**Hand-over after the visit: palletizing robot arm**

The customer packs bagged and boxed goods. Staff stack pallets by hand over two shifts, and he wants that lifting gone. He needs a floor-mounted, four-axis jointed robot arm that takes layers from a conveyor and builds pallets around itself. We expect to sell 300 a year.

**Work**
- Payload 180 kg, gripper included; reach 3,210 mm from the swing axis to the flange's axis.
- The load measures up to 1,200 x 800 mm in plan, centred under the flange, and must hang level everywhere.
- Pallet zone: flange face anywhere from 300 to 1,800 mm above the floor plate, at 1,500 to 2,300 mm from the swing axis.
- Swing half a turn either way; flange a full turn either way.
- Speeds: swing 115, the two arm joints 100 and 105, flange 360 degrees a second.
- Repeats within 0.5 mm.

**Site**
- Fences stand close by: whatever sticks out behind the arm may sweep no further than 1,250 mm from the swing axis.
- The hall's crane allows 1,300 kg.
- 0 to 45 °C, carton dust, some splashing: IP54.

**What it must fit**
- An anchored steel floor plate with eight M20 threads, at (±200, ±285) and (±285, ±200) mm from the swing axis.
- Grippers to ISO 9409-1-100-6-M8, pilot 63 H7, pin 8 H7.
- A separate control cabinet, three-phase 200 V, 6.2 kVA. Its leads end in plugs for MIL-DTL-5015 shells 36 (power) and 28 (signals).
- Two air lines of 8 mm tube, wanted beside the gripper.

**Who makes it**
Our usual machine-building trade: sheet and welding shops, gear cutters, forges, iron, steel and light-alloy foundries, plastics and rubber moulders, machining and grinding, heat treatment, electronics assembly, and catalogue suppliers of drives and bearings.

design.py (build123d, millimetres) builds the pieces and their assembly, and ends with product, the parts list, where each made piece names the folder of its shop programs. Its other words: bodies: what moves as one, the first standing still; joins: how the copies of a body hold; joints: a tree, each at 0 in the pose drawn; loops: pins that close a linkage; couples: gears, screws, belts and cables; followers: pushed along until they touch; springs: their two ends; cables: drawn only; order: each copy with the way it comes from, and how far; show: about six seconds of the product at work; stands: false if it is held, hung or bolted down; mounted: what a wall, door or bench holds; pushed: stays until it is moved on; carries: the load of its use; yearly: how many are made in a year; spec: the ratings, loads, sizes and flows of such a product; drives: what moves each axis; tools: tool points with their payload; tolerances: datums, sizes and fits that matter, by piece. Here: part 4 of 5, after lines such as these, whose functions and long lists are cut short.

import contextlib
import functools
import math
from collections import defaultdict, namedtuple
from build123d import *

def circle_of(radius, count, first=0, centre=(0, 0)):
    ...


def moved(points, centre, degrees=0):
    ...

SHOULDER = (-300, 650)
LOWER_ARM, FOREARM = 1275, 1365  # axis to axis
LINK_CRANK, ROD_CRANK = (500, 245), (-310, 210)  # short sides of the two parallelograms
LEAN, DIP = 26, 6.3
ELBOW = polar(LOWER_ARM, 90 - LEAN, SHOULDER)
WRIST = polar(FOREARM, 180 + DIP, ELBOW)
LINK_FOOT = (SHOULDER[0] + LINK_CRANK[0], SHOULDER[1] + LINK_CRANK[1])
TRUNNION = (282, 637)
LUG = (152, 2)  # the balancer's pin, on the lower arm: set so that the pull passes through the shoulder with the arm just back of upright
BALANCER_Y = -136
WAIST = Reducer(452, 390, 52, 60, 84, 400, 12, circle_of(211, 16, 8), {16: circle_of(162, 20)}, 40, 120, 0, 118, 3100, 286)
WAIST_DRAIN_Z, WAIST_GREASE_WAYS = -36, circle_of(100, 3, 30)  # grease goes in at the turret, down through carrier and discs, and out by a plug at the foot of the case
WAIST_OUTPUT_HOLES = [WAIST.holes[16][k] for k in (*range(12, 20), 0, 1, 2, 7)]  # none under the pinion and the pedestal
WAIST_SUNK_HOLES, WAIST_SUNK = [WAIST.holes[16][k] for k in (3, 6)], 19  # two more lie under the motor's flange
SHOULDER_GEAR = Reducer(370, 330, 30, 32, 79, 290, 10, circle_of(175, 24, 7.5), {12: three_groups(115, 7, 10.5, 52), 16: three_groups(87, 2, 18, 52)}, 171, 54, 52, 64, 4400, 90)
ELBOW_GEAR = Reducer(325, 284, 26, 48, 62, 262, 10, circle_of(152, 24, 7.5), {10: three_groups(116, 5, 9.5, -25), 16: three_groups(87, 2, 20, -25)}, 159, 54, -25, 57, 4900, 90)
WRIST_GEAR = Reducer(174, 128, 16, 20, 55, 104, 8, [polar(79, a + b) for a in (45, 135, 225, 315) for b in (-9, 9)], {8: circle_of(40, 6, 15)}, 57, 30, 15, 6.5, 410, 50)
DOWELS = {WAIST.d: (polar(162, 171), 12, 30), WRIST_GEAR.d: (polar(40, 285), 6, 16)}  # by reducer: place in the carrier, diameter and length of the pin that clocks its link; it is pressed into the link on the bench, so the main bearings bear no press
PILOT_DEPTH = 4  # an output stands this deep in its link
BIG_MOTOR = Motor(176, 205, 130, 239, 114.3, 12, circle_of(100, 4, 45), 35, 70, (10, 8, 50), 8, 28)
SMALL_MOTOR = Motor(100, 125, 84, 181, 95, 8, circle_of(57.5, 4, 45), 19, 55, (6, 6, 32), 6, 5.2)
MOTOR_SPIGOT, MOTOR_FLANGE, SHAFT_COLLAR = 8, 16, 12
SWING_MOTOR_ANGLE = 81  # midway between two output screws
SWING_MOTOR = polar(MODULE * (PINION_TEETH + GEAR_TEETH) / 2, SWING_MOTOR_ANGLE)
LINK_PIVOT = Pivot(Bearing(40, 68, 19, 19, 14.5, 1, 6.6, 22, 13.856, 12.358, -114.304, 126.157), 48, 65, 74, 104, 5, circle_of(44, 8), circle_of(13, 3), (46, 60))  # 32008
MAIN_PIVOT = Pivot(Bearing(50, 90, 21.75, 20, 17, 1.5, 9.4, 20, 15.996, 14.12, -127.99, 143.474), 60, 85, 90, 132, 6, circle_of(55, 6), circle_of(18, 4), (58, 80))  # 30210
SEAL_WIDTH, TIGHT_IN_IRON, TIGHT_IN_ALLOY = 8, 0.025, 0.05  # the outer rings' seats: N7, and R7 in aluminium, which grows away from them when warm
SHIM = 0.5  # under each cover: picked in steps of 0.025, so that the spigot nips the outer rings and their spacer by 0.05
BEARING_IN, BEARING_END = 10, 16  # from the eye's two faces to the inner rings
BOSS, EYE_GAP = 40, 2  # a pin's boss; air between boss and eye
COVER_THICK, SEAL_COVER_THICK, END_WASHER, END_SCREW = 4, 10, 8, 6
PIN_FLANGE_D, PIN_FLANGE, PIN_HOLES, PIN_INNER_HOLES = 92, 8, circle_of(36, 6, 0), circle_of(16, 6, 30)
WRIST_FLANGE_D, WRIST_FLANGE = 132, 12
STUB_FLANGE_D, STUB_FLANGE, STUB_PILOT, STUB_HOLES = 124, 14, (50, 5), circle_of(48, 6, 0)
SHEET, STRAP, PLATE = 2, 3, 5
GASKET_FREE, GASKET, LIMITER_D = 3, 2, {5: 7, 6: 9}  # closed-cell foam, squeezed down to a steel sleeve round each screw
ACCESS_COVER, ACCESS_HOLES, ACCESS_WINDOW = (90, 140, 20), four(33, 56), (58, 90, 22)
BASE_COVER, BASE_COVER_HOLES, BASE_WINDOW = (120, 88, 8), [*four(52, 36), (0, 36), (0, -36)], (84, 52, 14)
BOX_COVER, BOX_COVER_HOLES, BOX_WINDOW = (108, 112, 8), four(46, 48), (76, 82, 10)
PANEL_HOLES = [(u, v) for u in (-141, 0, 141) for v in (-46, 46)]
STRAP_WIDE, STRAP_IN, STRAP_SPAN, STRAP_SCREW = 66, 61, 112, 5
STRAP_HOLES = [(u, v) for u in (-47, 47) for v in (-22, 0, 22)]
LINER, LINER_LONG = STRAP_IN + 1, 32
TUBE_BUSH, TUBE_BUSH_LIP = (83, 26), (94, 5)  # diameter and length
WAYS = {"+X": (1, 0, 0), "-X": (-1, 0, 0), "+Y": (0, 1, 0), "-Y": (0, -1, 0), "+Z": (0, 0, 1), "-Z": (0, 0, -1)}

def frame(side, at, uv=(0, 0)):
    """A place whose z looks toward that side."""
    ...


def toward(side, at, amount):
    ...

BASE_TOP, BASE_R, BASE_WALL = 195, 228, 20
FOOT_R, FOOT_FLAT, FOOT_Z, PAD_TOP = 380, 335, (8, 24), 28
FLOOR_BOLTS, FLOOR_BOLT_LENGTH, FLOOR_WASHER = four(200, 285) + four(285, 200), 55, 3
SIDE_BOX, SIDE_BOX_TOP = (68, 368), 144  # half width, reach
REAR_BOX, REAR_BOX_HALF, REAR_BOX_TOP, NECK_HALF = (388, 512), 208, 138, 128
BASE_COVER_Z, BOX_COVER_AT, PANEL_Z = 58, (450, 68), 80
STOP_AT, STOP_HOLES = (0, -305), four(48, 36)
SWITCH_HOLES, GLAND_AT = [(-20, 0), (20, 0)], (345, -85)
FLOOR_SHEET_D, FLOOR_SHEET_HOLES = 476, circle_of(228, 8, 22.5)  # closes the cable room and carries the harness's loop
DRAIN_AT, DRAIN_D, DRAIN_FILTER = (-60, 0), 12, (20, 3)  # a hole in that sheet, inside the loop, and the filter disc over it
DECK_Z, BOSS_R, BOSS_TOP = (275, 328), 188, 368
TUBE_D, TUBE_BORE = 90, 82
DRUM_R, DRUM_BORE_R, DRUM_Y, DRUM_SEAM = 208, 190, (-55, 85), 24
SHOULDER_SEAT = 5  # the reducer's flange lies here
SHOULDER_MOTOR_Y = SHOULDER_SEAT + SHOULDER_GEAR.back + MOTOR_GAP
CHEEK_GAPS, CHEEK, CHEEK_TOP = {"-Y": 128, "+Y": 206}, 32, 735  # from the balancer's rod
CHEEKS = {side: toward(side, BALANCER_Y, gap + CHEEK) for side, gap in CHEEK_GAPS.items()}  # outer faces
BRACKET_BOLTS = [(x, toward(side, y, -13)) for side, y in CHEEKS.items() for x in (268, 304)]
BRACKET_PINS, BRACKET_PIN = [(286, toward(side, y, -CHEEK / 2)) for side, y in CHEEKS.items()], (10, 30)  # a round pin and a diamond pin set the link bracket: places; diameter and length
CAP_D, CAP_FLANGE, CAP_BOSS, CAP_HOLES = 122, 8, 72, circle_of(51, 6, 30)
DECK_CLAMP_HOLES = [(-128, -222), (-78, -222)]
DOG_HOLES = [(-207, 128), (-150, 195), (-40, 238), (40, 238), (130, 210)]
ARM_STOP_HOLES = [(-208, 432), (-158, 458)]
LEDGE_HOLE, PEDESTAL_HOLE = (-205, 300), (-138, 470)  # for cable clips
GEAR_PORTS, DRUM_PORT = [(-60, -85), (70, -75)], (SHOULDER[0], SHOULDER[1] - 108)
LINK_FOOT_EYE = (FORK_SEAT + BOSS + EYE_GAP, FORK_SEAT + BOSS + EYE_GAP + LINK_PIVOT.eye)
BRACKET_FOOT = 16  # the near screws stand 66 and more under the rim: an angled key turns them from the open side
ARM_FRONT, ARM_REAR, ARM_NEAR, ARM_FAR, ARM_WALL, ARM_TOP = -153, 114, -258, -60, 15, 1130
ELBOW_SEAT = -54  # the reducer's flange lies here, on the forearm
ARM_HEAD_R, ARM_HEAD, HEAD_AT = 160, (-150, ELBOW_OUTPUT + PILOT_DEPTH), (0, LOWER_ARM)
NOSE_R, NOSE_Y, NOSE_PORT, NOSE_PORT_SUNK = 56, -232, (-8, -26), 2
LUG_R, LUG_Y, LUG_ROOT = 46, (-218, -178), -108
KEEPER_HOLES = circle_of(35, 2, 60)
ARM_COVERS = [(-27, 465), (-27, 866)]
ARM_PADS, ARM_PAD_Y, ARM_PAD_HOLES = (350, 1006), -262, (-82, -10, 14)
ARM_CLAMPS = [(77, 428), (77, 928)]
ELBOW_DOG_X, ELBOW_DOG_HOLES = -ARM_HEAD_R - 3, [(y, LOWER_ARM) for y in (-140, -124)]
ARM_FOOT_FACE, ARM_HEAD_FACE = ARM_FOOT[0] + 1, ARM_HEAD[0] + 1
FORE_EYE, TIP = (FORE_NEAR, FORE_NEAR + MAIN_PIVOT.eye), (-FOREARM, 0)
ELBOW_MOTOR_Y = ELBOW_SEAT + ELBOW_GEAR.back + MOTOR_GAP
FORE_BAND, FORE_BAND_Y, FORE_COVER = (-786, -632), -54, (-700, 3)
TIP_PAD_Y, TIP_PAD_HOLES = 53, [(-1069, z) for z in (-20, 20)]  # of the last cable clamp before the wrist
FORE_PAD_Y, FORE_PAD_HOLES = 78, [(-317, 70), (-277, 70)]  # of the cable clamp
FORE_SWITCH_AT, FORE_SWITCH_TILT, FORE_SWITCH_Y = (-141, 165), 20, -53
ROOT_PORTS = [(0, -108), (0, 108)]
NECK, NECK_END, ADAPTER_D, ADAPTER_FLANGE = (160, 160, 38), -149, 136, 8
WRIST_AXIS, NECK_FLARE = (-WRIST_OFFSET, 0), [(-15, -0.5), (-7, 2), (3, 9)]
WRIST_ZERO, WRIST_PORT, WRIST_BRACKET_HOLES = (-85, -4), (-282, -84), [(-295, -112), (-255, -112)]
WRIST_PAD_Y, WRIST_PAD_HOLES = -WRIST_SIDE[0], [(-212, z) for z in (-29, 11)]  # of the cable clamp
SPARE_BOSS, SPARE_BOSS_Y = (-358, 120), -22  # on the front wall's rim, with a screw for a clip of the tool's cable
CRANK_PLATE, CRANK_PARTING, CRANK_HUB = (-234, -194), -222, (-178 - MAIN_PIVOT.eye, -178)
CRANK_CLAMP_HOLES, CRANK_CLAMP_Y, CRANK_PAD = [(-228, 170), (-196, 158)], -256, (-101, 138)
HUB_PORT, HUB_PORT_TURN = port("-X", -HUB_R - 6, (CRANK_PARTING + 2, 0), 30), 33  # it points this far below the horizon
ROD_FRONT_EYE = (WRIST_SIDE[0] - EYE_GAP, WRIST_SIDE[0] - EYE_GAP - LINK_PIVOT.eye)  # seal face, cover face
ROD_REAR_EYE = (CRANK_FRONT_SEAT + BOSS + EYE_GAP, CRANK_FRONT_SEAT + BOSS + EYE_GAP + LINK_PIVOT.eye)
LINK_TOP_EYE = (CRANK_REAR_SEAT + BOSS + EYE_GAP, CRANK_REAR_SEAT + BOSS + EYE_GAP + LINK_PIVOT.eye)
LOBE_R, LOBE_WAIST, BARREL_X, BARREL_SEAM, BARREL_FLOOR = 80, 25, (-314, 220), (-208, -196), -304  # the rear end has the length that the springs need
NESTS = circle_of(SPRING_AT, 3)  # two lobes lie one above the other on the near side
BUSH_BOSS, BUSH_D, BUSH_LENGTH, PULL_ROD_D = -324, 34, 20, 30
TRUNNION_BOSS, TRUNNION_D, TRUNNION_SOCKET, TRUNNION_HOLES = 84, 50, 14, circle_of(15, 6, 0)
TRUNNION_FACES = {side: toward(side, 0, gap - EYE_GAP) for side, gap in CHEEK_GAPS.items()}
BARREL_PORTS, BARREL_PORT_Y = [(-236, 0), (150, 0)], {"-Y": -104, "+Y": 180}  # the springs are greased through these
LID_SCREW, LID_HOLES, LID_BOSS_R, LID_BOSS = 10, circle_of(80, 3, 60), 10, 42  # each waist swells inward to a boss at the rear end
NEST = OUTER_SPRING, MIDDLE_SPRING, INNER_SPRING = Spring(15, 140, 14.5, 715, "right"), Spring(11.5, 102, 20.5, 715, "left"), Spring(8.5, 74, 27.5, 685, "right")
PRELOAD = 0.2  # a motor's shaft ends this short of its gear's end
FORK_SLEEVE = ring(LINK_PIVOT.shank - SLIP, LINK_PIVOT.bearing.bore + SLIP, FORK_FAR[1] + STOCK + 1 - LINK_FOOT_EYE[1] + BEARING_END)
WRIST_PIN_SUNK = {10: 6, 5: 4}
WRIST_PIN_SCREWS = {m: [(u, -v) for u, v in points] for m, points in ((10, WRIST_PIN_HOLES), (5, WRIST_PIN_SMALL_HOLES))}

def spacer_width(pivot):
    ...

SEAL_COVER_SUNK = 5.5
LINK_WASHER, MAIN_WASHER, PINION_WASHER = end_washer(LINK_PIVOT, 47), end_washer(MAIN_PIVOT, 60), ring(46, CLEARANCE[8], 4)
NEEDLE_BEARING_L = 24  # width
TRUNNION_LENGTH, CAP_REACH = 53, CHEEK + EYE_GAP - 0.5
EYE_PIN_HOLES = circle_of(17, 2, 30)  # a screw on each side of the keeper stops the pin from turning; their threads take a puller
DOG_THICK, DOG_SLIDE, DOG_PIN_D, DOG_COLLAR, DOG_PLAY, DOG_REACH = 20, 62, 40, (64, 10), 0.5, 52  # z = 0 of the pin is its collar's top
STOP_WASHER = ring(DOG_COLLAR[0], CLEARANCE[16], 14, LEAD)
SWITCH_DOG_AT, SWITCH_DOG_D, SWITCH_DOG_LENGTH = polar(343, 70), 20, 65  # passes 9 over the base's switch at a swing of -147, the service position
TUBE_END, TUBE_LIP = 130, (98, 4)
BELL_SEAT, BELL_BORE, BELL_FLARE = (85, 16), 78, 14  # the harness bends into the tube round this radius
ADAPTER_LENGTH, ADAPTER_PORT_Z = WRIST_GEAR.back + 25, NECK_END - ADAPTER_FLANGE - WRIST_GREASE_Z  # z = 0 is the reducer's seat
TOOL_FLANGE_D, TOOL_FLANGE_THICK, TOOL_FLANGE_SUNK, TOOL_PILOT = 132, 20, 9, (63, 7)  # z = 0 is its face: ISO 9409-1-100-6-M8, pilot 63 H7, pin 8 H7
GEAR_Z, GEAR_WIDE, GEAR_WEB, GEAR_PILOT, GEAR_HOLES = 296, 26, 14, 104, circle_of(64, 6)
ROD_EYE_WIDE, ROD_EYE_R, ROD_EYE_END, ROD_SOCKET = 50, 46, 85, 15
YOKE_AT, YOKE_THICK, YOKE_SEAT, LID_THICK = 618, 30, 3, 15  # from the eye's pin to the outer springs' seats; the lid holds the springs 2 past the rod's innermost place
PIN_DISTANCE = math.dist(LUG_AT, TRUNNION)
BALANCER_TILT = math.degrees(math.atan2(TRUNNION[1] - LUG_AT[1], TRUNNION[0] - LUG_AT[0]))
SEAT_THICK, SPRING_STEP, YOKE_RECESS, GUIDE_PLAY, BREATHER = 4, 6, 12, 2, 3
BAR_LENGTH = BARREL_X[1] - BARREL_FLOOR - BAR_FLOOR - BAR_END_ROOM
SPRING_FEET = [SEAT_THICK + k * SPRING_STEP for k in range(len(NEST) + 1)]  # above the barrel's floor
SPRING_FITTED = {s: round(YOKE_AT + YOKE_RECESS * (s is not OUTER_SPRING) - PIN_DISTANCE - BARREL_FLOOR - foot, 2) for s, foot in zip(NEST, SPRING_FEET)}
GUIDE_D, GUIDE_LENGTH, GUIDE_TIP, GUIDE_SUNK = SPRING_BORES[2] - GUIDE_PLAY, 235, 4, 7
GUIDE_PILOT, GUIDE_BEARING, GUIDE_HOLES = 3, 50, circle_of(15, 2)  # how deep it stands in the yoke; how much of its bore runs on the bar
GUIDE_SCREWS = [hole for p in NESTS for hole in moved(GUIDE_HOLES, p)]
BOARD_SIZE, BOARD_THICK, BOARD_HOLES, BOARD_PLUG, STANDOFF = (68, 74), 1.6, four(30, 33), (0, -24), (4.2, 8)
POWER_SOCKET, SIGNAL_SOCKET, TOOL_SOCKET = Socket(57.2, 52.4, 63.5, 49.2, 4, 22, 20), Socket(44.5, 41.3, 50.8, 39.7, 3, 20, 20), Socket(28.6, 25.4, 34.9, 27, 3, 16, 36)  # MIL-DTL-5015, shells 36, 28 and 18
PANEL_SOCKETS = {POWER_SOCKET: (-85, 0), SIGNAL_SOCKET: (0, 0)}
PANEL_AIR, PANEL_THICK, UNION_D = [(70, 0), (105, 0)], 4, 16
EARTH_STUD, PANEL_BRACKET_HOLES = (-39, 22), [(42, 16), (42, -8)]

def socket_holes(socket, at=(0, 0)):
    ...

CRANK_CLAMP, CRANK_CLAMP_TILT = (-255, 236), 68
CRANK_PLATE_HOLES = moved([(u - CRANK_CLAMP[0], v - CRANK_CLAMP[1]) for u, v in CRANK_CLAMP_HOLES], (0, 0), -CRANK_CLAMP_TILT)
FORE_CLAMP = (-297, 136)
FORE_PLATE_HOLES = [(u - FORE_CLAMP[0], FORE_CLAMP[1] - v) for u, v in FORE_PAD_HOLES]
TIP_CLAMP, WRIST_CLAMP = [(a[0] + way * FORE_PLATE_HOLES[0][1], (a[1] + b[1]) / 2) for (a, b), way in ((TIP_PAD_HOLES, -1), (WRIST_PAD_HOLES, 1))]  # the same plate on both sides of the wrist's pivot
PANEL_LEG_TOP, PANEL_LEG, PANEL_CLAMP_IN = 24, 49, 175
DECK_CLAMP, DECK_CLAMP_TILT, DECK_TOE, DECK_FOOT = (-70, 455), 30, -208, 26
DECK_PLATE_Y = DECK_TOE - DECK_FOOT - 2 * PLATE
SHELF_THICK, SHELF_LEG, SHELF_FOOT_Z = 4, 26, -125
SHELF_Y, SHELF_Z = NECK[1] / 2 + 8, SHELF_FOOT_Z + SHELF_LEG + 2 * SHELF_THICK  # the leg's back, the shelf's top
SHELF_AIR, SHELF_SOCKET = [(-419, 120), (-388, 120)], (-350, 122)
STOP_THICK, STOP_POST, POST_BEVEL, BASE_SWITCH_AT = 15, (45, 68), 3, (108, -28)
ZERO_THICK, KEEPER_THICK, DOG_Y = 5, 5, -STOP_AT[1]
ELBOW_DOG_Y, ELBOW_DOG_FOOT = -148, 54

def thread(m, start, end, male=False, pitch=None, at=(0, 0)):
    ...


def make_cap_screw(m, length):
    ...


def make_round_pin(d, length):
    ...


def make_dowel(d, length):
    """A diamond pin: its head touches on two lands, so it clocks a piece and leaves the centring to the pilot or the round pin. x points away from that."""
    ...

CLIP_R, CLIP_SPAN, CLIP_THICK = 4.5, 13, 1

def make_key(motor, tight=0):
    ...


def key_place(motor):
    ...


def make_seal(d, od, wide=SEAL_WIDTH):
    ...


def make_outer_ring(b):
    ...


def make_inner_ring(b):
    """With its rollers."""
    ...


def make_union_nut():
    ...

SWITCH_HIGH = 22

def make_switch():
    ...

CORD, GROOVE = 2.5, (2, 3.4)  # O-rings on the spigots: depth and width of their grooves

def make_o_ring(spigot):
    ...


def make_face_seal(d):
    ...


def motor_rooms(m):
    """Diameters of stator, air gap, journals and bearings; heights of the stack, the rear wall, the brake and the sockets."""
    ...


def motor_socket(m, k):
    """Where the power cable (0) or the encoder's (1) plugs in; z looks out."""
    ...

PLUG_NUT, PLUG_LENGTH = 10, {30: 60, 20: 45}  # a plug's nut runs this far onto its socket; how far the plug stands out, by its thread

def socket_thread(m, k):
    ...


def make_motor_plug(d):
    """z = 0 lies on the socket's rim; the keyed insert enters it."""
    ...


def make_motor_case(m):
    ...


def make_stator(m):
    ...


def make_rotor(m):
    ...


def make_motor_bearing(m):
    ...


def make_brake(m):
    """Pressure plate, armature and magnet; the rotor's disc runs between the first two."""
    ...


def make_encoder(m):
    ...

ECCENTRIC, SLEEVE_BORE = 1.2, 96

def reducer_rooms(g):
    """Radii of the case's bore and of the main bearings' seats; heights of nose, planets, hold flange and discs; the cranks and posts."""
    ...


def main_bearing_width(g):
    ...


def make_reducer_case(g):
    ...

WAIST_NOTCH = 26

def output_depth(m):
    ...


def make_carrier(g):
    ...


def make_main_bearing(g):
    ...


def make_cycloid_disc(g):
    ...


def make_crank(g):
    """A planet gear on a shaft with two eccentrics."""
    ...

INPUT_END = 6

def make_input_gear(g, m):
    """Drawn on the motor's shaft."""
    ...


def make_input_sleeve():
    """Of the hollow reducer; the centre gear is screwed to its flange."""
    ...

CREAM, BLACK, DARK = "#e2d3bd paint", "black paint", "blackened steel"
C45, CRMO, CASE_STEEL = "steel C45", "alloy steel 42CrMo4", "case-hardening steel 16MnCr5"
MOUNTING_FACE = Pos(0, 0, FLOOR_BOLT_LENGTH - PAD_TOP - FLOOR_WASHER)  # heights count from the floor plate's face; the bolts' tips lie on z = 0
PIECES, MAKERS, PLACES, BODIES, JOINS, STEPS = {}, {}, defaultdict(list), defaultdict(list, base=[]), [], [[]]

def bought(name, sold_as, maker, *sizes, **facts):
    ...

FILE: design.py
bought("Union nut", "bulkhead lock nut M16x1", make_union_nut, material="brass", finish="nickel", grams=6, threads=[thread(UNION_D, 0, 6, False, 1)])
bought("Zone switch", "inductive proximity switch, flat, 15 mm range, 24 V, IP67", make_switch, material="PBT-GF30", finish="black plastic", grams=90)
for size, p, number, grams in (("Link", LINK_PIVOT, 32008, (89, 181, 26)), ("Main", MAIN_PIVOT, 30210, (178, 362, 48))):
    sold = f"taper roller bearing {number}, {p.bearing.bore} x {p.bearing.od} x {p.bearing.width}"
    bought(f"{size} outer ring", sold, make_outer_ring, p.bearing, material="bearing steel 100Cr6", finish="ground steel", grams=grams[0])
    bought(f"{size} inner ring", sold, make_inner_ring, p.bearing, material="bearing steel 100Cr6", finish="ground steel", grams=grams[1])
    bought(f"{size} seal", f"rotary shaft seal {p.shank} x {p.seal} x {SEAL_WIDTH}, type A, nbr", make_seal, p.shank, p.seal, material="rubber", finish="black rubber", grams=grams[2])
for size, m, sold in (("Main", BIG_MOTOR, "AC servo motor 200 V 5.5 kW, 35 N m, to 3000 rpm, with 24 V spring brake of 72 N m, thermal protector and absolute encoder"), ("Wrist", SMALL_MOTOR, "AC servo motor 200 V 1.5 kW, 4.9 N m, to 5000 rpm, with 24 V spring brake of 7.8 N m, thermal protector and absolute encoder")):
    sockets = [{**thread(socket_thread(m, k), 0, 0, True, 1), **{end: [round(v, 3) for v in (motor_socket(m, k) * Pos(0, 0, z)).position] for end, z in (("from", 0), ("to", -PLUG_NUT - 3))}} for k in range(2)]
    for part, maker, material, finish, share, facts in (("case", make_motor_case, "aluminium", BLACK, 0.28, {"threads": sockets}), ("stator", make_stator, "electrical steel and copper", "copper", 0.28, {}),
                                                        ("rotor", make_rotor, "steel", "ground steel", 0.2, {"threads": [thread(m.end_screw, -m.shaft_length, 18 - m.shaft_length)]}),
                                                        ("bearing", make_motor_bearing, "bearing steel 100Cr6", "ground steel", 0.013, {}), ("brake", make_brake, "steel", "zinc steel", 0.1, {}), ("encoder", make_encoder, "aluminium", "#b02820 plastic", 0.014, {})):
        bought(f"{size} motor {part}", sold, maker, m, material=material, finish=finish, grams=round(1000 * m.kg * share), **facts)
    bought(f"{size} motor O-ring", sold, make_o_ring, m.spigot, material="rubber", finish="black rubber", grams=2)
    bought(f"{size} motor key", "parallel key DIN6885 A {} x {} x {}, steel C45".format(*m.key), make_key, m, material=C45, finish="bright steel", grams=round(0.0075 * math.prod(m.key)))
for name, d, contacts in (("Main power plug", 30, "3 + earth of 50 A at 250 V and 2 for the brake"), ("Wrist power plug", 20, "3 + earth of 15 A at 250 V and 2 for the brake"), ("Encoder plug", 20, "10 contacts, shielded")):
    bought(name, f"keyed servo plug M{d}x1 with cable clamp, IP67, {contacts}", make_motor_plug, d, material="aluminium", finish="dark grey paint", grams=110 if d == 30 else 40, threads=[thread(d, -PLUG_NUT, 0, False, 1)])
REDUCERS = {"Swing": WAIST, "Shoulder": SHOULDER_GEAR, "Elbow": ELBOW_GEAR, "Wrist": WRIST_GEAR}
for axis, g in REDUCERS.items():
    sold = f"cycloidal reducer, two-stage{', hollow' * (g is WAIST)}, {g.d} across, ratio {g.ratio}, rated {g.rated} N m, with main bearings"
    outputs = [thread(m, g.high, g.high - output_depth(m), at=p) for m, points in g.holes.items() for p in points]
    drain = {"threads": [{**thread(10, 0, 0, False, 1), "from": [g.spigot / 2, 0, WAIST_DRAIN_Z], "to": [reducer_rooms(g).bore, 0, WAIST_DRAIN_Z]}]} if g is WAIST else {}
    for part, maker, finish, share, facts in (("case", make_reducer_case, CREAM, 0.38, drain), ("carrier", make_carrier, CREAM if g in (WAIST, WRIST_GEAR) else DARK, 0.4, {"threads": outputs}),
                                              ("main bearing", make_main_bearing, "ground steel", 0.012, {}), ("disc", make_cycloid_disc, "ground steel", 0.07, {}), ("crank", make_crank, "ground steel", 0.015, {})):
        bought(f"{axis} reducer {part}", sold, maker, g, material="hardened alloy steel", finish=finish, grams=round(1000 * g.kg * share), **facts)
    bought(f"{axis} reducer O-ring", sold, make_o_ring, g.spigot, material="rubber", finish="black rubber", grams=round(g.spigot / 50))
    bought(f"{axis} reducer face O-ring", sold, make_face_seal, g.face_seal, material="rubber", finish="black rubber", grams=round(g.face_seal / 50))
    if g is WAIST:
        bought("Swing reducer input", sold, make_input_sleeve, material="hardened alloy steel", finish="ground steel", grams=5200, threads=[thread(8, GEAR_Z - BASE_TOP, GEAR_Z - BASE_TOP - 14, at=p) for p in GEAR_HOLES])
        bought("Swing reducer seal", sold, make_seal, TUBE_D, 110, 12, material="rubber", finish="black rubber", grams=85)
    else:
        bought(f"{axis} reducer input", sold, make_input_gear, g, SMALL_MOTOR if g is WRIST_GEAR else BIG_MOTOR, material="hardened alloy steel", finish="ground steel", grams=140 if g is WRIST_GEAR else 650)


def numbers(vector):
    return [round(v, 6) + 0.0 for v in vector]


def way_of(place, way=(0, 0, 1)):
    return numbers((place * Pos(*way)).position - place.position)


def spot(place, *p):
    return numbers((MOUNTING_FACE * place * Pos(*p)).position)


def lay(name, body, *places):
    """Adds copies of a piece to a body and gives their names."""
    names = [f"{name}-{len(PLACES[name]) + k + 1}" for k in range(len(places))]
    PLACES[name] += [MOUNTING_FACE * place for place in places]
    BODIES[body] += names
    return names


def step(copies, way=None, travel=0):
    STEPS[-1].append({"put": copies, **({"from": way, "travel": travel} if way else {})})
    return copies


def put(name, body, place, travel=0, way=(0, 0, 1)):
    """One copy, which comes from that way of its own frame."""
    return step(lay(name, body, place), way_of(place, way) if travel else None, travel)[0]


@contextlib.contextmanager
def aside(name, way, travel):
    """What is built on the bench and then fitted as one."""
    STEPS.append([])
    yield
    group = {"group": name, "steps": STEPS.pop()}
    STEPS[-1].append(group)
    step(["@" + name], way, travel)


def screws(m, length, body, place, points=((0, 0),), painted=False):
    """Cap screws whose heads bear on the place's z = 0; short ones, which hardly stretch, are locked."""
    name = f"{'Painted screw' if painted else 'Screw'} M{m}x{length}{', thread lock' * (length <= 3 * m)}"
    bought(name, f"ISO4762 M{m}x{length}", make_cap_screw, m, length, finish=CREAM if painted else DARK)
    return step(lay(name, body, *[place * Pos(*p) for p in points]), way_of(place), length + 5)


def press(a, b):
    JOINS.append([a, b, "press"])


FLIP = Rot(180, 0, 0)
BACK = (0, 0, -1)


def flipped(points):
    return [(u, -v) for u, v in points]


def link_place(at, tilt=0, y=0):
    return Pos(at[0], y, at[1]) * Rot(0, tilt, 0)


ROD_PIN, LINK_TOP = moved([ROD_CRANK], ELBOW)[0], moved([LINK_CRANK], ELBOW)[0]
ROD_TIP = moved([ROD_CRANK], WRIST)[0]
ARM, FORE, HAND, CRANK = link_place(SHOULDER, LEAN), link_place(ELBOW, -DIP), link_place(WRIST), link_place(ELBOW)
ROD, LINK, BARREL = link_place(ROD_PIN, -DIP), link_place(LINK_FOOT, LEAN), link_place(TRUNNION, -BALANCER_TILT, BALANCER_Y)
PULL = BARREL * Pos(-PIN_DISTANCE, 0, 0)
SWING_AT, SHOULDER_AT, ELBOW_AT = Pos(0, 0, BASE_TOP), frame("-Y", SHOULDER_SEAT, SHOULDER), FORE * frame("-Y", ELBOW_SEAT)
WRIST_AT = HAND * frame("-Z", NECK_END - ADAPTER_FLANGE, WRIST_AXIS)
MOTORS = {"swing": Pos(*SWING_MOTOR, BOSS_TOP) * Rot(0, 0, 90), "shoulder": frame("+Y", SHOULDER_MOTOR_Y, SHOULDER),
          "elbow": FORE * frame("+Y", ELBOW_MOTOR_Y) * Rot(0, 0, 180), "flange": WRIST_AT * Pos(0, 0, -ADAPTER_LENGTH) * FLIP * Rot(0, 0, 90)}
UNITS = {}


def locating_pin(name, head, d, length):
    maker, weight = (make_dowel, 0.005) if head == "diamond" else (make_round_pin, 0.006)
    return bought(name, f"{head} locating pin {d} x {length}, shank m6, hardened and ground", maker, d, length, material="bearing steel 100Cr6", finish="ground steel", grams=round(weight * d * d * length, 1))


def reducer(axis, place, case_body, output_body, input_body, input_place, output_turn=0, travel=150):
    g, name = REDUCERS[axis], f"{axis} reducer "
    rooms, out, wide = reducer_rooms(g), place * Rot(0, 0, output_turn), main_bearing_width(g)
    parts = lay(name + "case", case_body, place) + lay(name + "carrier", output_body, out) + lay(name + "input", input_body, input_place)
    UNITS[axis] = list(parts)
    parts += lay(name + "main bearing", case_body, place * Pos(0, 0, rooms.discs[1]), place * Pos(0, 0, rooms.discs[0] - wide))
    parts += lay(name + "disc", output_body, out * Pos(ECCENTRIC, 0, rooms.discs[0]), out * Pos(-ECCENTRIC, 0, sum(rooms.discs) / 2))
    parts += lay(name + "crank", output_body, *[out * Pos(*p) for p in circle_of(rooms.crank, 3, g.posts + 60)])
    parts += lay(name + "O-ring", case_body, place * Pos(0, 0, -8))
    parts += lay(name + "face O-ring", output_body, place * Pos(0, 0, g.high - GROOVE[0] + CORD / 2))
    if g is WAIST:
        parts += lay(name + "seal", case_body, place * Pos(0, 0, -g.back))
    step(parts, way_of(place), travel)


def fit_dowel(axis, place, body, link):
    """place: the reducer's. The shank bottoms in the link, and the head slips into the carrier."""
    g = REDUCERS[axis]
    at, d, length = DOWELS[g.d]
    pin = locating_pin(f"{axis} dowel", "diamond", d, length)
    press(put(pin, body, place * Pos(*at, g.high + length / 2) * Rot(0, 0, math.degrees(math.atan2(at[1], at[0]))) * FLIP, length), link)


def motor(joint, size, body, rotor_turn=0, pinion=False):
    m, place, name, rotor_body = BIG_MOTOR if size == "Main" else SMALL_MOTOR, MOTORS[joint], f"{size} motor ", f"{joint} rotor"
    rooms, shaft = motor_rooms(m), place * Rot(0, 0, rotor_turn)
    with aside(f"{joint} motor", way_of(place), 130):
        parts = lay(name + "stator", body, place) + lay(name + "rotor", rotor_body, shaft)
        UNITS[joint] = list(parts)
        parts = lay(name + "case", body, place) + parts + lay(name + "brake", body, place) + lay(name + "encoder", body, place)
        parts += lay(name + "bearing", body, place * Pos(0, 0, MOTOR_FLANGE - rooms.ball), place * Pos(0, 0, rooms.wall[0]))
        step(parts + lay(name + "O-ring", body, place * Pos(0, 0, -MOTOR_SPIGOT / 2 - 0.5)))
        press(put(name + "key", rotor_body, shaft * key_place(m), 30), UNITS[joint][1])
        if pinion:
            end = shaft * Pos(0, 0, -m.shaft_length - PRELOAD)
            put("Pinion", rotor_body, end, 80, BACK)
            put("Pinion washer", rotor_body, end * FLIP, 20)
            put("Pinion screw, thread lock", rotor_body, end * FLIP * Pos(0, 0, PINION_WASHER.outside[0][2]), 25)
    screws(m.screw, 35 if m is BIG_MOTOR else 30, body, place * Pos(0, 0, MOTOR_FLANGE), m.holes)
    if not pinion:
        screws(m.end_screw, 20, rotor_body, shaft * FLIP * Pos(0, 0, m.shaft_length + PRELOAD + INPUT_END))


def fit_bearings(size, eye, housing, body, pin, pin_body):
    """eye: z runs from the seal's face to the cover's."""
    p = LINK_PIVOT if size == "Link" else MAIN_PIVOT
    first = BEARING_IN + p.bearing.width
    press(put(f"{size} seal", body, eye * Pos(0, 0, 1), 30, BACK), housing)
    for k, back in enumerate((eye * Pos(0, 0, first) * FLIP, eye * Pos(0, 0, first + spacer_width(p)))):
        outer, inner = step(lay(f"{size} outer ring", body, back) + lay(f"{size} inner ring", pin_body, back), way_of(eye), p.eye + 10)
        press(outer, housing)
        press(inner, pin)
        if k == 0:
            put(f"{size} spacer", body, eye * Pos(0, 0, first), p.eye)
            put(f"{size} inner spacer", pin_body, eye * Pos(0, 0, BEARING_IN + p.bearing.inner), p.eye)


def pin_seat(eye):
    return eye * Pos(0, 0, -BOSS - EYE_GAP)


def fit_link_pin(eye, body, name="Link pin"):
    seat = pin_seat(eye)
    with aside(f"{name.lower()} {len(PLACES[name]) + 1}", way_of(seat, BACK), 170):
        put(name, body, seat)
        put("Pin flange", body, seat, 20, BACK)
        screws(6, 20, body, seat * FLIP * Pos(0, 0, PIN_FLANGE), PIN_INNER_HOLES)
    screws(8, 20, body, seat * FLIP * Pos(0, 0, PIN_FLANGE), PIN_HOLES)


def fit_washer(size, place, body):
    put(f"{size} washer", body, place, 30)
    screws(END_SCREW, 20, body, place * Pos(0, 0, END_WASHER), (LINK_PIVOT if size == "Link" else MAIN_PIVOT).end_holes)


def close_pivot(size, eye, body, seat, pin_body):
    """eye turns with the link, seat with the pin."""
    p = LINK_PIVOT if size == "Link" else MAIN_PIVOT
    fit_washer(size, seat * Pos(0, 0, p.eye - BEARING_END), pin_body)
    put(f"{size} shim", body, eye * Pos(0, 0, p.eye), 10)
    put(f"{size} cover", body, eye * Pos(0, 0, p.eye + SHIM) * FLIP, 35, BACK)
    screws(p.cover_screw, 14 if size == "Link" else 16, body, eye * Pos(0, 0, p.eye + SHIM + COVER_THICK), p.cover_holes)


def pin_link(eye, seat, body, pin_body):
    fit_link_pin(seat, pin_body)
    close_pivot("Link", eye, body, seat, pin_body)


def fit_gasket(gasket, body, place, holes, m):
    put(gasket, body, place, 20)
    step(lay(f"Gasket sleeve {m}", body, *[place * Pos(*p) for p in holes]), way_of(place), 10)

def fit_cover(name, gasket, body, place, holes, m, length):
    fit_gasket(gasket, body, place, holes, m)
    put(name, body, place * Pos(0, 0, GASKET), 20)
    screws(m, length, body, place * Pos(0, 0, GASKET + SHEET), holes)


CLAMPS = {}


def fit_strap(name, body, place, turn=-90, sense=1):
    """place: the plate's face, y along the cables; sense: the way they run toward the tool; turn: of the liners."""
    lanes = place * Pos(0, 0, STRAP_IN / 2) * Rot(-90 * sense, 0, 0) * Rot(0, 0, turn)
    CLAMPS[name] = (body, lanes)
    liners = step(lay("Clamp liner", body, *[lanes * Pos(0, 0, z) for z in (-STRAP_WIDE / 2, STRAP_WIDE / 2 - LINER_LONG)]), way_of(place), 20)
    strap = put("Cable strap", body, place * Pos(-STRAP_SPAN / 2, 0, 0), STRAP_IN + 5)
    JOINS.extend([liner, strap, "clamp"] for liner in liners)
    screws(STRAP_SCREW, STRAP + PLATE, body, place * Pos(0, 0, STRAP), STRAP_HOLES)


def fit_union(body, place, thick):
    put("Air union", body, place, 30)
    put("Union nut", body, place * Pos(0, 0, -thick) * FLIP, 25)


def needle_bearing(place, housing, body, pin_body, way):
    cup, _ = step(lay("Needle cup", body, place) + lay("Needles", pin_body, place), way, 40)
    press(cup, housing)


# ---------------------------------------------------------------- base and axis 1
put("Base", "base", Location())  # on the assembly stand, which is open underneath
STOP = Pos(*STOP_AT, SIDE_BOX_TOP)
with aside("stop", [0, 0, 1], 40):
    JOINS.append([put("Stop plate", "base", STOP), put("Stop post", "base", STOP * Pos(0, 0, STOP_THICK), 20), "weld"])
screws(10, 35, "base", STOP * Pos(0, 0, STOP_THICK), STOP_HOLES)
BASE_SWITCH = STOP * Pos(*BASE_SWITCH_AT, STOP_THICK) * Rot(0, 0, 180)
put("Zone switch", "base", BASE_SWITCH, 20)
screws(5, 35, "base", BASE_SWITCH * Pos(0, 0, SWITCH_HIGH), SWITCH_HOLES)
put("Cable gland", "base", Pos(*GLAND_AT, REAR_BOX_TOP), 20)
reducer("Swing", SWING_AT, "base", "turret", "centre gear", SWING_AT)
screws(WAIST.screw, 45, "base", SWING_AT * Pos(0, 0, WAIST_NOTCH), WAIST.case_holes, True)
put("Pipe plug", "base", SWING_AT * frame("+X", WAIST.spigot / 2 - 1, (0, WAIST_DRAIN_Z)), 50)
put("Centre gear", "centre gear", Pos(0, 0, GEAR_Z), 40)
screws(8, 25, "centre gear", Pos(0, 0, GEAR_Z + GEAR_WEB), GEAR_HOLES)
with aside("turret", [0, 0, 1], 120):
    fit_dowel("Swing", SWING_AT, "turret", put("Turret", "turret", Location()))
    for p, head in zip(BRACKET_PINS, ("round", "diamond")):
        press(put(locating_pin(f"Bracket {head} pin", head, *BRACKET_PIN), "turret", Pos(*p, CHEEK_TOP - BRACKET_PIN[1] / 2) * Rot(0, 0, 90), BRACKET_PIN[1]), "Turret-1")
    DOG = Pos(0, 0, DECK_Z[0] - DOG_THICK)
    DOG_PIN = DOG * Pos(DOG_SLIDE, DOG_Y, -DOG_PLAY)
    put("Swing dog", "turret", DOG, 20, BACK)
    screws(12, 40, "turret", DOG * FLIP, flipped(DOG_HOLES))
    put("Switch dog", "turret", DOG * Pos(*SWITCH_DOG_AT, -SWITCH_DOG_LENGTH), 20, BACK)
    screws(8, 35, "turret", DOG * Pos(*SWITCH_DOG_AT, DOG_THICK))
    put("Stop pin", "stop pin", DOG_PIN, 40, BACK)
    JOINS.append([put("Stop buffer", "stop pin", DOG_PIN * Pos(0, 0, -DOG_REACH), 50, BACK), "Stop pin-1", "glue"])
    put("Stop washer", "stop pin", DOG_PIN * Pos(0, 0, DOG_THICK + DOG_PLAY), 20)
    screws(16, 35, "stop pin", DOG_PIN * Pos(0, 0, DOG_THICK + DOG_PLAY + STOP_WASHER.outside[0][2]))
screws(16, 110, "turret", Pos(0, 0, BOSS_TOP), WAIST_OUTPUT_HOLES, True)
screws(16, 90, "turret", Pos(0, 0, BOSS_TOP - WAIST_SUNK), WAIST_SUNK_HOLES)
press(put("Cable tube", "turret", Location(), 260), "Turret-1")
press(put("Bell mouth", "turret", Pos(0, 0, TUBE_END), 30, BACK), "Cable tube-1")
BUSH = Pos(0, 0, BOSS_TOP + TUBE_LIP[1]) * Rot(0, 0, -90)  # the twist of axis 1 ends here
press(put("Tube bush", "turret", BUSH, 40), "Cable tube-1")
for p in GEAR_PORTS:
    put("Grease plug", "turret", Pos(*p, BOSS_TOP), 20)
motor("swing", "Main", "turret", SWING_MOTOR_ANGLE - 90, True)
put("Deck bracket", "turret", Plane((0, DECK_TOE, DECK_Z[1]), (0, -1, 0), (0, 0, 1)).location, 30)
screws(8, 16, "turret", Pos(0, 0, DECK_Z[1] + PLATE), DECK_CLAMP_HOLES)

# ---------------------------------------------------------------- axis 2 and the balancer
reducer("Shoulder", SHOULDER_AT, "turret", "lower arm", "shoulder rotor", MOTORS["shoulder"], -LEAN)
screws(SHOULDER_GEAR.screw, 50, "turret", SHOULDER_AT * Pos(0, 0, SHOULDER_GEAR.flange), SHOULDER_GEAR.case_holes)
motor("shoulder", "Main", "turret")
put("Grease plug", "turret", frame("+Y", SHOULDER_MOTOR_Y, DRUM_PORT), 20)
put("Zero plate", "turret", frame("-Y", DRUM_Y[0]), 20)
screws(8, 20, "turret", frame("-Y", DRUM_Y[0] - ZERO_THICK), ARM_STOP_HOLES)
CLIP, PEDESTAL_CLIP = Pos(*LEDGE_HOLE, DECK_Z[1] - 2), frame("-Y", DRUM_Y[0], PEDESTAL_HOLE) * Rot(0, 0, -90)
for place in (CLIP, PEDESTAL_CLIP):  # round the shoulder's encoder cable
    put("Cable clip", "turret", place, 15)
    screws(6, 10, "turret", place * Pos(0, 0, 2 * CLIP_THICK))
put("Lower arm", "lower arm", ARM, 300, (0, -1, 0))
for m, points in SHOULDER_GEAR.holes.items():
    screws(m, 50 if m == 12 else 55, "lower arm", ARM * frame("-Y", ARM_FOOT_FACE), points, True)
put("Grease plug", "lower arm", ARM * frame("-Y", NOSE_Y + NOSE_PORT_SUNK, NOSE_PORT), 20)
SPRINGS = []
with aside("balancer", way_of(BARREL, (1, 0, 0)), 700):
    put("Barrel", "barrel", BARREL)
    press(put("Rod bush", "barrel", BARREL * frame("+X", BUSH_BOSS), 50, BACK), "Barrel-1")
    for p in NESTS:
        put("Spring seat", "barrel", BARREL * frame("+X", BARREL_FLOOR, p), 500)
        put("Guide bar", "barrel", BARREL * frame("+X", BARREL_X[1] - BAR_LENGTH, p), 500)
        for name, spring, foot in zip(("Outer spring", "Middle spring", "Inner spring"), NEST, SPRING_FEET):
            seat = BARREL * frame("+X", BARREL_FLOOR + foot, p)
            SPRINGS.append({"copy": put(name, "barrel", seat, 500), "from": ["barrel", spot(seat, 0, 0, 0)], "to": ["pull rod", spot(seat, 0, 0, SPRING_FITTED[spring])]})
    YOKE_BACK, LID = PULL * frame("+X", YOKE_AT + YOKE_THICK), BARREL * frame("+X", BARREL_X[1])
    with aside("yoke", way_of(BARREL, (1, 0, 0)), 320):
        put("Yoke", "pull rod", YOKE_BACK * FLIP)
        for p in NESTS:
            recess = YOKE_BACK * Pos(*p, YOKE_RECESS - YOKE_THICK) * FLIP
            put("Spring guide", "pull rod", recess * Pos(0, 0, -GUIDE_PILOT), 20)
            press(put("Spring sleeve", "pull rod", recess, GUIDE_LENGTH + 5), "Yoke-1")
        screws(4, 16, "pull rod", YOKE_BACK * Pos(0, 0, -GUIDE_SUNK), GUIDE_SCREWS)
    put("Barrel lid", "barrel", LID, 20)  # under a press; from here on the springs are captive
    screws(LID_SCREW, 40, "barrel", LID * Pos(0, 0, LID_THICK), LID_HOLES, True)
    screws(8, 30, "barrel", LID * Pos(0, 0, LID_THICK), NESTS)
    with aside("rod", way_of(BARREL, (-1, 0, 0)), 480):
        eye = PULL * frame("-Y", ROD_EYE_WIDE / 2)
        put("Rod eye", "pull rod", eye)
        needle_bearing(eye * Pos(0, 0, 0.5), "Rod eye-1", "pull rod", "lower arm", way_of(eye, BACK))
        needle_bearing(eye * Pos(0, 0, ROD_EYE_WIDE - NEEDLE_BEARING_L - 0.5), "Rod eye-1", "pull rod", "lower arm", way_of(eye))
        put("Rod stud, thread lock", "pull rod", PULL * frame("+X", ROD_EYE_END - ROD_SOCKET + 27), 60)
        put("Pull rod", "pull rod", PULL * frame("+X", ROD_EYE_END - ROD_SOCKET), 40)
    screws(16, 55, "pull rod", YOKE_BACK)  # through the lid, once the eye is square to the trunnions
    STEPS[-1][-1]["travel"] = 130
    for side, y in BARREL_PORT_Y.items():
        step(lay("Hexagon plug", "barrel", *[BARREL * frame(side, y, p) for p in BARREL_PORTS]), list(WAYS[side]), 20)
for side, y in CHEEKS.items():
    cap = frame(side, y, TRUNNION)
    with aside(f"trunnion cap {side}", way_of(cap), 70):
        housing = put("Trunnion cap", "turret", cap * FLIP)
        needle_bearing(cap * Pos(0, 0, 1 - CAP_REACH), housing, "turret", "barrel", way_of(cap, BACK))
    screws(6, 20, "turret", cap * Pos(0, 0, CAP_FLANGE), CAP_HOLES)
    end = BARREL * frame(side, toward(side, TRUNNION_FACES[side], TRUNNION_LENGTH - TRUNNION_SOCKET))
    put("Trunnion pin", "barrel", end * FLIP, 100, BACK)
    screws(8, 65, "barrel", end, TRUNNION_HOLES)
EYE_PIN_FACE = ARM * frame("+Y", LUG_Y[0] + 0.2, LUG)
put("Eye pin", "lower arm", EYE_PIN_FACE, 160, BACK)
screws(6, 10, "lower arm", EYE_PIN_FACE * FLIP, flipped(EYE_PIN_HOLES))
put("Keeper", "lower arm", ARM * frame("-Y", LUG_Y[0], LUG), 12)
screws(6, 16, "lower arm", ARM * frame("-Y", LUG_Y[0] - KEEPER_THICK, LUG), KEEPER_HOLES)
fit_cover("Access plate", "Access gasket", "barrel", LID * Pos(0, 0, LID_THICK) * Rot(0, 0, 90), ACCESS_HOLES, 6, 16)
put("Link bracket", "turret", Location(), 120)
for points, way in ((BRACKET_BOLTS[:2], -1), (BRACKET_BOLTS[2:], 1)):
    STEPS[-1][-1] = {"put": screws(12, 40, "turret", Pos(0, 0, CHEEK_TOP + BRACKET_FOOT), points, True), "path": [[0, 0, 45], [0, 50 * way, 0]]}

# ---------------------------------------------------------------- axis 3
TIP_EYE = FORE * frame("+Y", FORE_EYE[0], TIP)
FORE_SWITCH = FORE * frame("-Y", FORE_SWITCH_Y, FORE_SWITCH_AT) * Rot(0, 0, FORE_SWITCH_TILT)
with aside("forearm", [0, 1, 0], 200):
    put("Forearm", "forearm", FORE)
    fit_bearings("Main", TIP_EYE, "Forearm-1", "forearm", "Wrist pin-1", "wrist")
    reducer("Elbow", ELBOW_AT, "forearm", "lower arm", "elbow rotor", MOTORS["elbow"], -LEAN - DIP)
    screws(ELBOW_GEAR.screw, 50, "forearm", ELBOW_AT * Pos(0, 0, ELBOW_GEAR.flange), ELBOW_GEAR.case_holes, True)
    motor("elbow", "Main", "forearm")
    for p in ROOT_PORTS:
        put("Grease plug", "forearm", FORE * frame("+Y", ELBOW_MOTOR_Y, p), 20)
    put("Zone switch", "forearm", FORE_SWITCH, 20)
    screws(5, 35, "forearm", FORE_SWITCH * Pos(0, 0, SWITCH_HIGH), SWITCH_HOLES)
for m, points in ELBOW_GEAR.holes.items():
    screws(m, 45 if m == 10 else 55, "lower arm", ARM * frame("-Y", ARM_HEAD_FACE, HEAD_AT), points, True)
put("Elbow dog", "lower arm", ARM * frame("-X", ELBOW_DOG_X, (ELBOW_DOG_Y, LOWER_ARM)), 20)
screws(5, 12, "lower arm", ARM * frame("-X", ELBOW_DOG_X - PLATE), flipped(ELBOW_DOG_HOLES))

# ---------------------------------------------------------------- the levelling linkage
STUB_SEAT, HUB_EYE = ARM * frame("-Y", ARM_HEAD[0], HEAD_AT), CRANK * frame("-Y", CRANK_HUB[1])
put("Stub", "lower arm", STUB_SEAT, 30)
screws(10, 30, "lower arm", STUB_SEAT * Pos(0, 0, STUB_FLANGE), STUB_HOLES, True)
with aside("bell crank", [0, -1, 0], 130):
    put("Bell crank", "bell crank", CRANK)
    fit_bearings("Main", HUB_EYE * Rot(0, 0, HUB_PORT_TURN), "Bell crank-1", "bell crank", "Stub-1", "lower arm")
    put("Grease plug", "bell crank", CRANK * Rot(0, -HUB_PORT_TURN, 0) * frame("-X", HUB_PORT.at, HUB_PORT.points[0]), 20)
close_pivot("Main", HUB_EYE, "bell crank", ARM * frame("-Y", CRANK_HUB[1], HEAD_AT), "lower arm")
FOOT_EYE, TOP_EYE = LINK * frame("+Y", LINK_FOOT_EYE[0]), LINK * frame("+Y", LINK_TOP_EYE[0], HEAD_AT)
with aside("curved link", way_of(LINK), 250):
    put("Curved link", "curved link", LINK)
    fit_bearings("Link", FOOT_EYE, "Curved link-1", "curved link", "Fork pin-1", "turret")
    fit_bearings("Link", TOP_EYE, "Curved link-1", "curved link", "Link pin-1", "bell crank")
    put("Link shim", "curved link", FOOT_EYE * Pos(0, 0, LINK_PIVOT.eye), 10)
    lid = FOOT_EYE * Pos(0, 0, LINK_PIVOT.eye + SHIM)
    put("Seal cover", "curved link", lid * FLIP, 35, BACK)
    screws(5, 14, "curved link", lid * Pos(0, 0, SEAL_COVER_THICK - SEAL_COVER_SUNK), LINK_PIVOT.cover_holes)
    press(put("Link seal", "curved link", lid * Pos(0, 0, SEAL_COVER_THICK - 1) * FLIP, 30, BACK), "Seal cover-1")
FORK = frame("+Y", LINK_FOOT_EYE[0], LINK_FOOT)
fit_link_pin(FORK, "turret", "Fork pin")
sleeve = FORK * Pos(0, 0, LINK_PIVOT.eye - BEARING_END)
put("Fork sleeve", "turret", sleeve, 70)
fit_washer("Link", sleeve * Pos(0, 0, FORK_SLEEVE.outside[0][2]), "turret")
pin_link(TOP_EYE, frame("+Y", LINK_TOP_EYE[0], LINK_TOP), "curved link", "bell crank")

# ---------------------------------------------------------------- wrist and axis 4
FLANGE_FACE = WRIST_AT * Pos(0, 0, WRIST_GEAR.high + TOOL_FLANGE_THICK - PILOT_DEPTH)
SHELF = HAND * Pos(0, 0, SHELF_Z)
with aside("wrist", [-1, 0, 0], 250):
    put("Wrist housing", "wrist", HAND)
    with aside("wrist drive", [0, 0, -1], 260):
        put("Motor adapter", "wrist", WRIST_AT)
        put("Pipe plug", "wrist", WRIST_AT * frame("+X", ADAPTER_D / 2 - 1, (0, ADAPTER_PORT_Z)), 20)
        reducer("Wrist", WRIST_AT, "wrist", "flange", "flange rotor", MOTORS["flange"])
        motor("flange", "Wrist", "wrist")
    screws(WRIST_GEAR.screw, 40, "wrist", WRIST_AT * Pos(0, 0, WRIST_GEAR.flange), WRIST_GEAR.case_holes, True)
    with aside("tool flange", way_of(FLANGE_FACE), 30):
        fit_dowel("Wrist", WRIST_AT, "flange", put("Tool flange", "flange", FLANGE_FACE * FLIP))
    put("Pipe plug", "flange", FLANGE_FACE * Pos(0, 0, -TOOL_PILOT[1] - 0.5), 20)
    screws(8, 20, "flange", FLANGE_FACE * Pos(0, 0, -TOOL_FLANGE_SUNK), WRIST_GEAR.holes[8])
    for side, y in (("-Y", -NECK[1] / 2 - 4), ("+Y", NECK[1] / 2)):
        put("Grease plug", "wrist", HAND * frame(side, y, WRIST_PORT), 20)
    screws(6, 10, "wrist", HAND * frame("+Y", SPARE_BOSS_Y, SPARE_BOSS))
    put("Wrist bracket", "wrist", HAND * Plane((0, SHELF_Y, SHELF_FOOT_Z), (0, 0, 1), (0, 1, 0)).location, 30)
    screws(8, 16, "wrist", HAND * frame("+Y", SHELF_Y + SHELF_THICK), flipped(WRIST_BRACKET_HOLES))
    for p in SHELF_AIR:
        fit_union("wrist", SHELF * Pos(*p), SHELF_THICK)
    TOOL_PLUG = SHELF * Pos(*SHELF_SOCKET, -SHELF_THICK) * FLIP
    step(lay("Tool socket", "wrist", TOOL_PLUG) + lay("Tool socket cap", "wrist", TOOL_PLUG), [0, 0, -1], 50)
    screws(3, 6, "wrist", TOOL_PLUG * Pos(0, 0, 3), socket_holes(TOOL_SOCKET))
WRIST_SEAT = HAND * frame("+Y", FORE_EYE[0])
put("Wrist pin", "wrist", pin_seat(WRIST_SEAT), 170, BACK)
for m, points in WRIST_PIN_SCREWS.items():
    screws(m, 25 if m == 10 else 16, "wrist", pin_seat(WRIST_SEAT) * FLIP * Pos(0, 0, WRIST_FLANGE - WRIST_PIN_SUNK[m]), flipped(points))
close_pivot("Main", TIP_EYE, "forearm", WRIST_SEAT, "wrist")
FRONT_EYE, REAR_EYE = ROD * frame("-Y", ROD_FRONT_EYE[0], TIP), ROD * frame("+Y", ROD_REAR_EYE[0])
with aside("upper rod", [0, 0, 1], 150):
    put("Upper rod", "upper rod", ROD)
    fit_bearings("Link", FRONT_EYE, "Upper rod-1", "upper rod", "Link pin-3", "wrist")
    fit_bearings("Link", REAR_EYE, "Upper rod-1", "upper rod", "Link pin-2", "bell crank")
pin_link(REAR_EYE, frame("+Y", ROD_REAR_EYE[0], ROD_PIN), "upper rod", "bell crank")
pin_link(FRONT_EYE, frame("-Y", ROD_FRONT_EYE[0], ROD_TIP), "upper rod", "wrist")

# ---------------------------------------------------------------- clamps, covers, board and connectors
fit_strap("deck", "turret", frame("-Y", DECK_PLATE_Y, DECK_CLAMP) * Rot(0, 0, DECK_CLAMP_TILT))
for k, (at, z) in enumerate(zip(ARM_CLAMPS, ARM_PADS)):
    face = ARM * frame("-Y", ARM_PAD_Y - PLATE, at)
    step(lay("Arm clamp plate", "lower arm", face * FLIP if k else face * Pos(0, 0, -PLATE)), [0, -1, 0], 20)
    screws(8, 16, "lower arm", ARM * frame("-Y", ARM_PAD_Y - PLATE), [(x, z) for x in ARM_PAD_HOLES[1:]])
    fit_strap(f"arm {k + 1}", "lower arm", face)
for name, body, piece, place, holes, *lanes in (("crank", "bell crank", "Crank clamp plate", CRANK * frame("-Y", CRANK_CLAMP_Y, CRANK_CLAMP) * Rot(0, 0, CRANK_CLAMP_TILT), CRANK_PLATE_HOLES),
                                                ("forearm", "forearm", "Fore clamp plate", FORE * frame("+Y", FORE_PAD_Y, FORE_CLAMP), FORE_PLATE_HOLES),
                                                ("tip", "forearm", "Fore clamp plate", FORE * frame("+Y", TIP_PAD_Y, TIP_CLAMP) * Rot(0, 0, -90), FORE_PLATE_HOLES, 90, -1),
                                                ("wrist", "wrist", "Fore clamp plate", HAND * frame("+Y", WRIST_PAD_Y, WRIST_CLAMP) * Rot(0, 0, 90), FORE_PLATE_HOLES)):
    put(piece, body, place, 20)
    screws(8, 16, body, place * Pos(0, 0, PLATE), holes)
    fit_strap(name, body, place * Pos(0, 0, PLATE), *lanes)
PLUGS = {}
for joint, body, m in (("swing", "turret", BIG_MOTOR), ("shoulder", "turret", BIG_MOTOR), ("elbow", "forearm", BIG_MOTOR), ("flange", "wrist", SMALL_MOTOR)):
    for k, name in enumerate(("Main power plug" if m is BIG_MOTOR else "Wrist power plug", "Encoder plug")):
        rim = MOTORS[joint] * motor_socket(m, k)
        STEPS[-1].append({"put": lay(name, body, rim), "path": [numbers(Vector(*way_of(rim)) * 15), numbers(Vector(*way_of(MOTORS[joint])) * 60)]})
        PLUGS[joint, k] = (body, rim * Pos(0, 0, PLUG_LENGTH[socket_thread(m, k)]))
for body, place in [*[("lower arm", ARM * frame("-Y", ARM_NEAR, p)) for p in ARM_COVERS], ("forearm", FORE * frame("-Y", FORE_BAND_Y, FORE_COVER))]:
    fit_cover("Access plate", "Access gasket", body, place, ACCESS_HOLES, 6, 16)
for side in ("-Y", "+Y"):
    fit_cover("Side cover", "Side gasket", "base", frame(side, toward(side, 0, SIDE_BOX[1]), (0, BASE_COVER_Z)), BASE_COVER_HOLES, 5, 12)
fit_cover("Box plate", "Box gasket", "base", frame("+Y", REAR_BOX_HALF, BOX_COVER_AT), BOX_COVER_HOLES, 5, 12)
BATTERY_LID = frame("-Y", -REAR_BOX_HALF - GASKET - SHEET, BOX_COVER_AT)  # its outer face
BOARD = BATTERY_LID * FLIP * Pos(0, 0, STANDOFF[1])
fit_gasket("Box gasket", "base", frame("-Y", -REAR_BOX_HALF, BOX_COVER_AT), BOX_COVER_HOLES, 5)
with aside("battery", [0, -1, 0], 50):
    put("Battery cover", "base", BATTERY_LID * FLIP)
    for copy in step(lay("Standoff", "base", *[BATTERY_LID * FLIP * Pos(*p) for p in BOARD_HOLES]), [0, -1, 0], 20):
        press(copy, "Battery cover-1")
    put("Battery board", "base", BOARD, 20)
    screws(3, 6, "base", BOARD * Pos(0, 0, BOARD_THICK), BOARD_HOLES)
screws(5, 12, "base", BATTERY_LID, BOX_COVER_HOLES)
PANEL_FACE = frame("+X", REAR_BOX[1] + GASKET + PANEL_THICK, (0, PANEL_Z))
PANEL_BACK = PANEL_FACE * Pos(0, 0, -PANEL_THICK)
EARTH = PANEL_BACK * Pos(*EARTH_STUD) * Rot(0, 180, 0)
fit_gasket("Panel gasket", "base", frame("+X", REAR_BOX[1], (0, PANEL_Z)), PANEL_HOLES, 5)

with aside("panel", [1, 0, 0], 260):
    put("Connector panel", "base", PANEL_BACK)
    put("Panel bracket", "base", PANEL_BACK * Plane((0, PANEL_LEG_TOP, 0), (0, -1, 0), BACK).location, 20)
    screws(5, 10, "base", PANEL_FACE, PANEL_BRACKET_HOLES)
    fit_strap("base", "base", Pos(REAR_BOX[1] + GASKET - PANEL_CLAMP_IN, 0, PANEL_Z + PANEL_LEG_TOP - PANEL_LEG - PLATE) * Rot(0, 0, 90), 180)
    screws(5, 12, "base", PANEL_FACE, [EARTH_STUD])
    put("Earth terminal", "base", EARTH, 15)
    put("Earth nut", "base", EARTH * Pos(0, 0, 1), 15)
    for name, (socket, p) in zip(("Power socket", "Signal socket"), PANEL_SOCKETS.items()):
        put(name, "base", PANEL_FACE * Pos(*p), 40)
        screws(socket.screw, 8, "base", PANEL_FACE * Pos(0, 0, 3), socket_holes(socket, p))
    for p in PANEL_AIR:
        fit_union("base", PANEL_FACE * Pos(*p), PANEL_THICK)
screws(5, 14, "base", PANEL_FACE, PANEL_HOLES)
with aside("floor sheet", [0, 0, -1], 12):
    put("Floor sheet", "base", frame("-Z", FOOT_Z[0]))
    JOINS.append([put("Drain filter", "base", Pos(*DRAIN_AT, FOOT_Z[0]), 10), "Floor sheet-1", "glue"])
screws(5, 10, "base", frame("-Z", FOOT_Z[0] - SHEET), FLOOR_SHEET_HOLES)
FLOOR_SCREWS = []
for x, y in FLOOR_BOLTS:  # on site: each comes in under the deck from its corner, and drops
    way_in = [[0, 0, FLOOR_BOLT_LENGTH + 5], [math.copysign(250, x), math.copysign(250, y), 0]]
    STEPS[-1].append({"put": lay("Floor washer", "base", Pos(x, y, PAD_TOP)), "path": way_in})
    FLOOR_SCREWS += lay("Floor bolt", "base", Pos(x, y, PAD_TOP + FLOOR_WASHER))
    STEPS[-1].append({"put": FLOOR_SCREWS[-1:], "path": way_in})

# ================================================================ harness
Station = namedtuple("Station", "body at way side", defaults=(None, None))  # way: along the cable; side: the lanes' u


def station(body, place, at=(0, 0, 0), way=None):
    return Station(body, Vector(*spot(place, *at)), way and Vector(*way_of(place, way)).normalized())


def stations(body, *points, place=Location()):
    return [station(body, place, p) for p in points]


def gripped(body, place, *heights):
    return [station(body, place, (0, 0, z), (0, 0, 1))._replace(side=Vector(*way_of(place, (1, 0, 0)))) for z in heights]


def in_clamp(name):
    return gripped(*CLAMPS[name], -STRAP_WIDE / 2, STRAP_WIDE / 2)


def smooth(route):
    """Gives each free station the direction from the one before to the one after."""
    return [s if s.way else s._replace(way=((s.at - route[k - 1].at).normalized() + (route[k + 1].at - s.at).normalized()).normalized()) for k, s in enumerate(route)]


def laid_up(route):
    """Carries the lanes from clamp to clamp, and spreads the twist that is left evenly between them."""
    out, start = route[:1], 0
    for k, s in enumerate(route[1:], 1):
        last = out[-1]
        out.append(s._replace(side=last.side - (last.way + s.way) * (last.side.dot(s.way) / (1 + last.way.dot(s.way)))))
        if s.side:
            twist = math.degrees(math.atan2(out[k].side.cross(s.side).dot(s.way), out[k].side.dot(s.side)))
            out[start:] = [t._replace(side=t.side.rotate(Axis((0, 0, 0), t.way), twist * n / (k - start))) for n, t in enumerate(out[start:])]
            start = k
    return out


def cable(d, route, finish="black rubber"):
    return {"d": d, "finish": finish, "through": [[s.body, [round(v, 1) for v in s.at], [round(v, 3) for v in s.way]] for s in smooth(route)]}


HERE = Location()
# Axis 1 twists the 1380 between the base's clamp and the tube's bush, 130 degrees a metre: the harness lies in one turn on the floor sheet, in bends of 70 and more
LOOP_Z = 46
TWIST_LOOP = [((202, 34, 69), (-8, 6, -1.4)), ((77, 131, 52), (-9, 5, -0.7)), ((-34, 152, LOOP_Z), (-10, -2, 0)), ((-150, 50, LOOP_Z), (-3.5, -9, 0)), ((-134, -114, LOOP_Z), (6, -8, 0)), ((-20, -176, LOOP_Z), (1, 0, 0)),
              ((55, -144, LOOP_Z), (6.5, 7.5, 0)), ((72, -78, LOOP_Z), (-1.5, 10, 0.4)), ((38, -20, 66), (-7, 5, 5.5)), ((0, 0, TUBE_END + BELL_SEAT[1]), (0, 0, 1))]
RISER = [*in_clamp("base"), *[station("base", HERE, *s) for s in TWIST_LOOP], *gripped("turret", BUSH, -TUBE_BUSH[1], TUBE_BUSH_LIP[1])]
# 1165 between crank and forearm, in a bow that rides over the upper rod: enough for bends of three sleeve diameters with the forearm right down
ELBOW_BOW = [((-350, -395, 2005), (-10, 3.5, 1.3)), ((-434, -230, 2055), (3, 10, 2.8)), ((-383, -146, 2080), (7, 7, 2.8))]
# 707 between deck and lower arm: with the arm right back the leads bend on eight of their diameters and more, and the loose sleeve folds round them
ON_ARM = [*stations("turret", (-35, -30, 462), (-62, -101, 458), (0, -189, 401), (4, -221, 383), (-12, -250, 380), (-35, -269, 394)), *in_clamp("deck"),
          *stations("turret", (-218, -328, 595)), *stations("lower arm", (-298, -358, 715), (-220, -340, 850)), *in_clamp("arm 1"), *in_clamp("arm 2"),
          *stations("lower arm", (262, -305, 1630)), *stations("bell crank", (308, -312, 1790), (225, -305, 1925)), *in_clamp("crank"),
          *[station("upper rod", HERE, *s) for s in ELBOW_BOW], *in_clamp("forearm")]
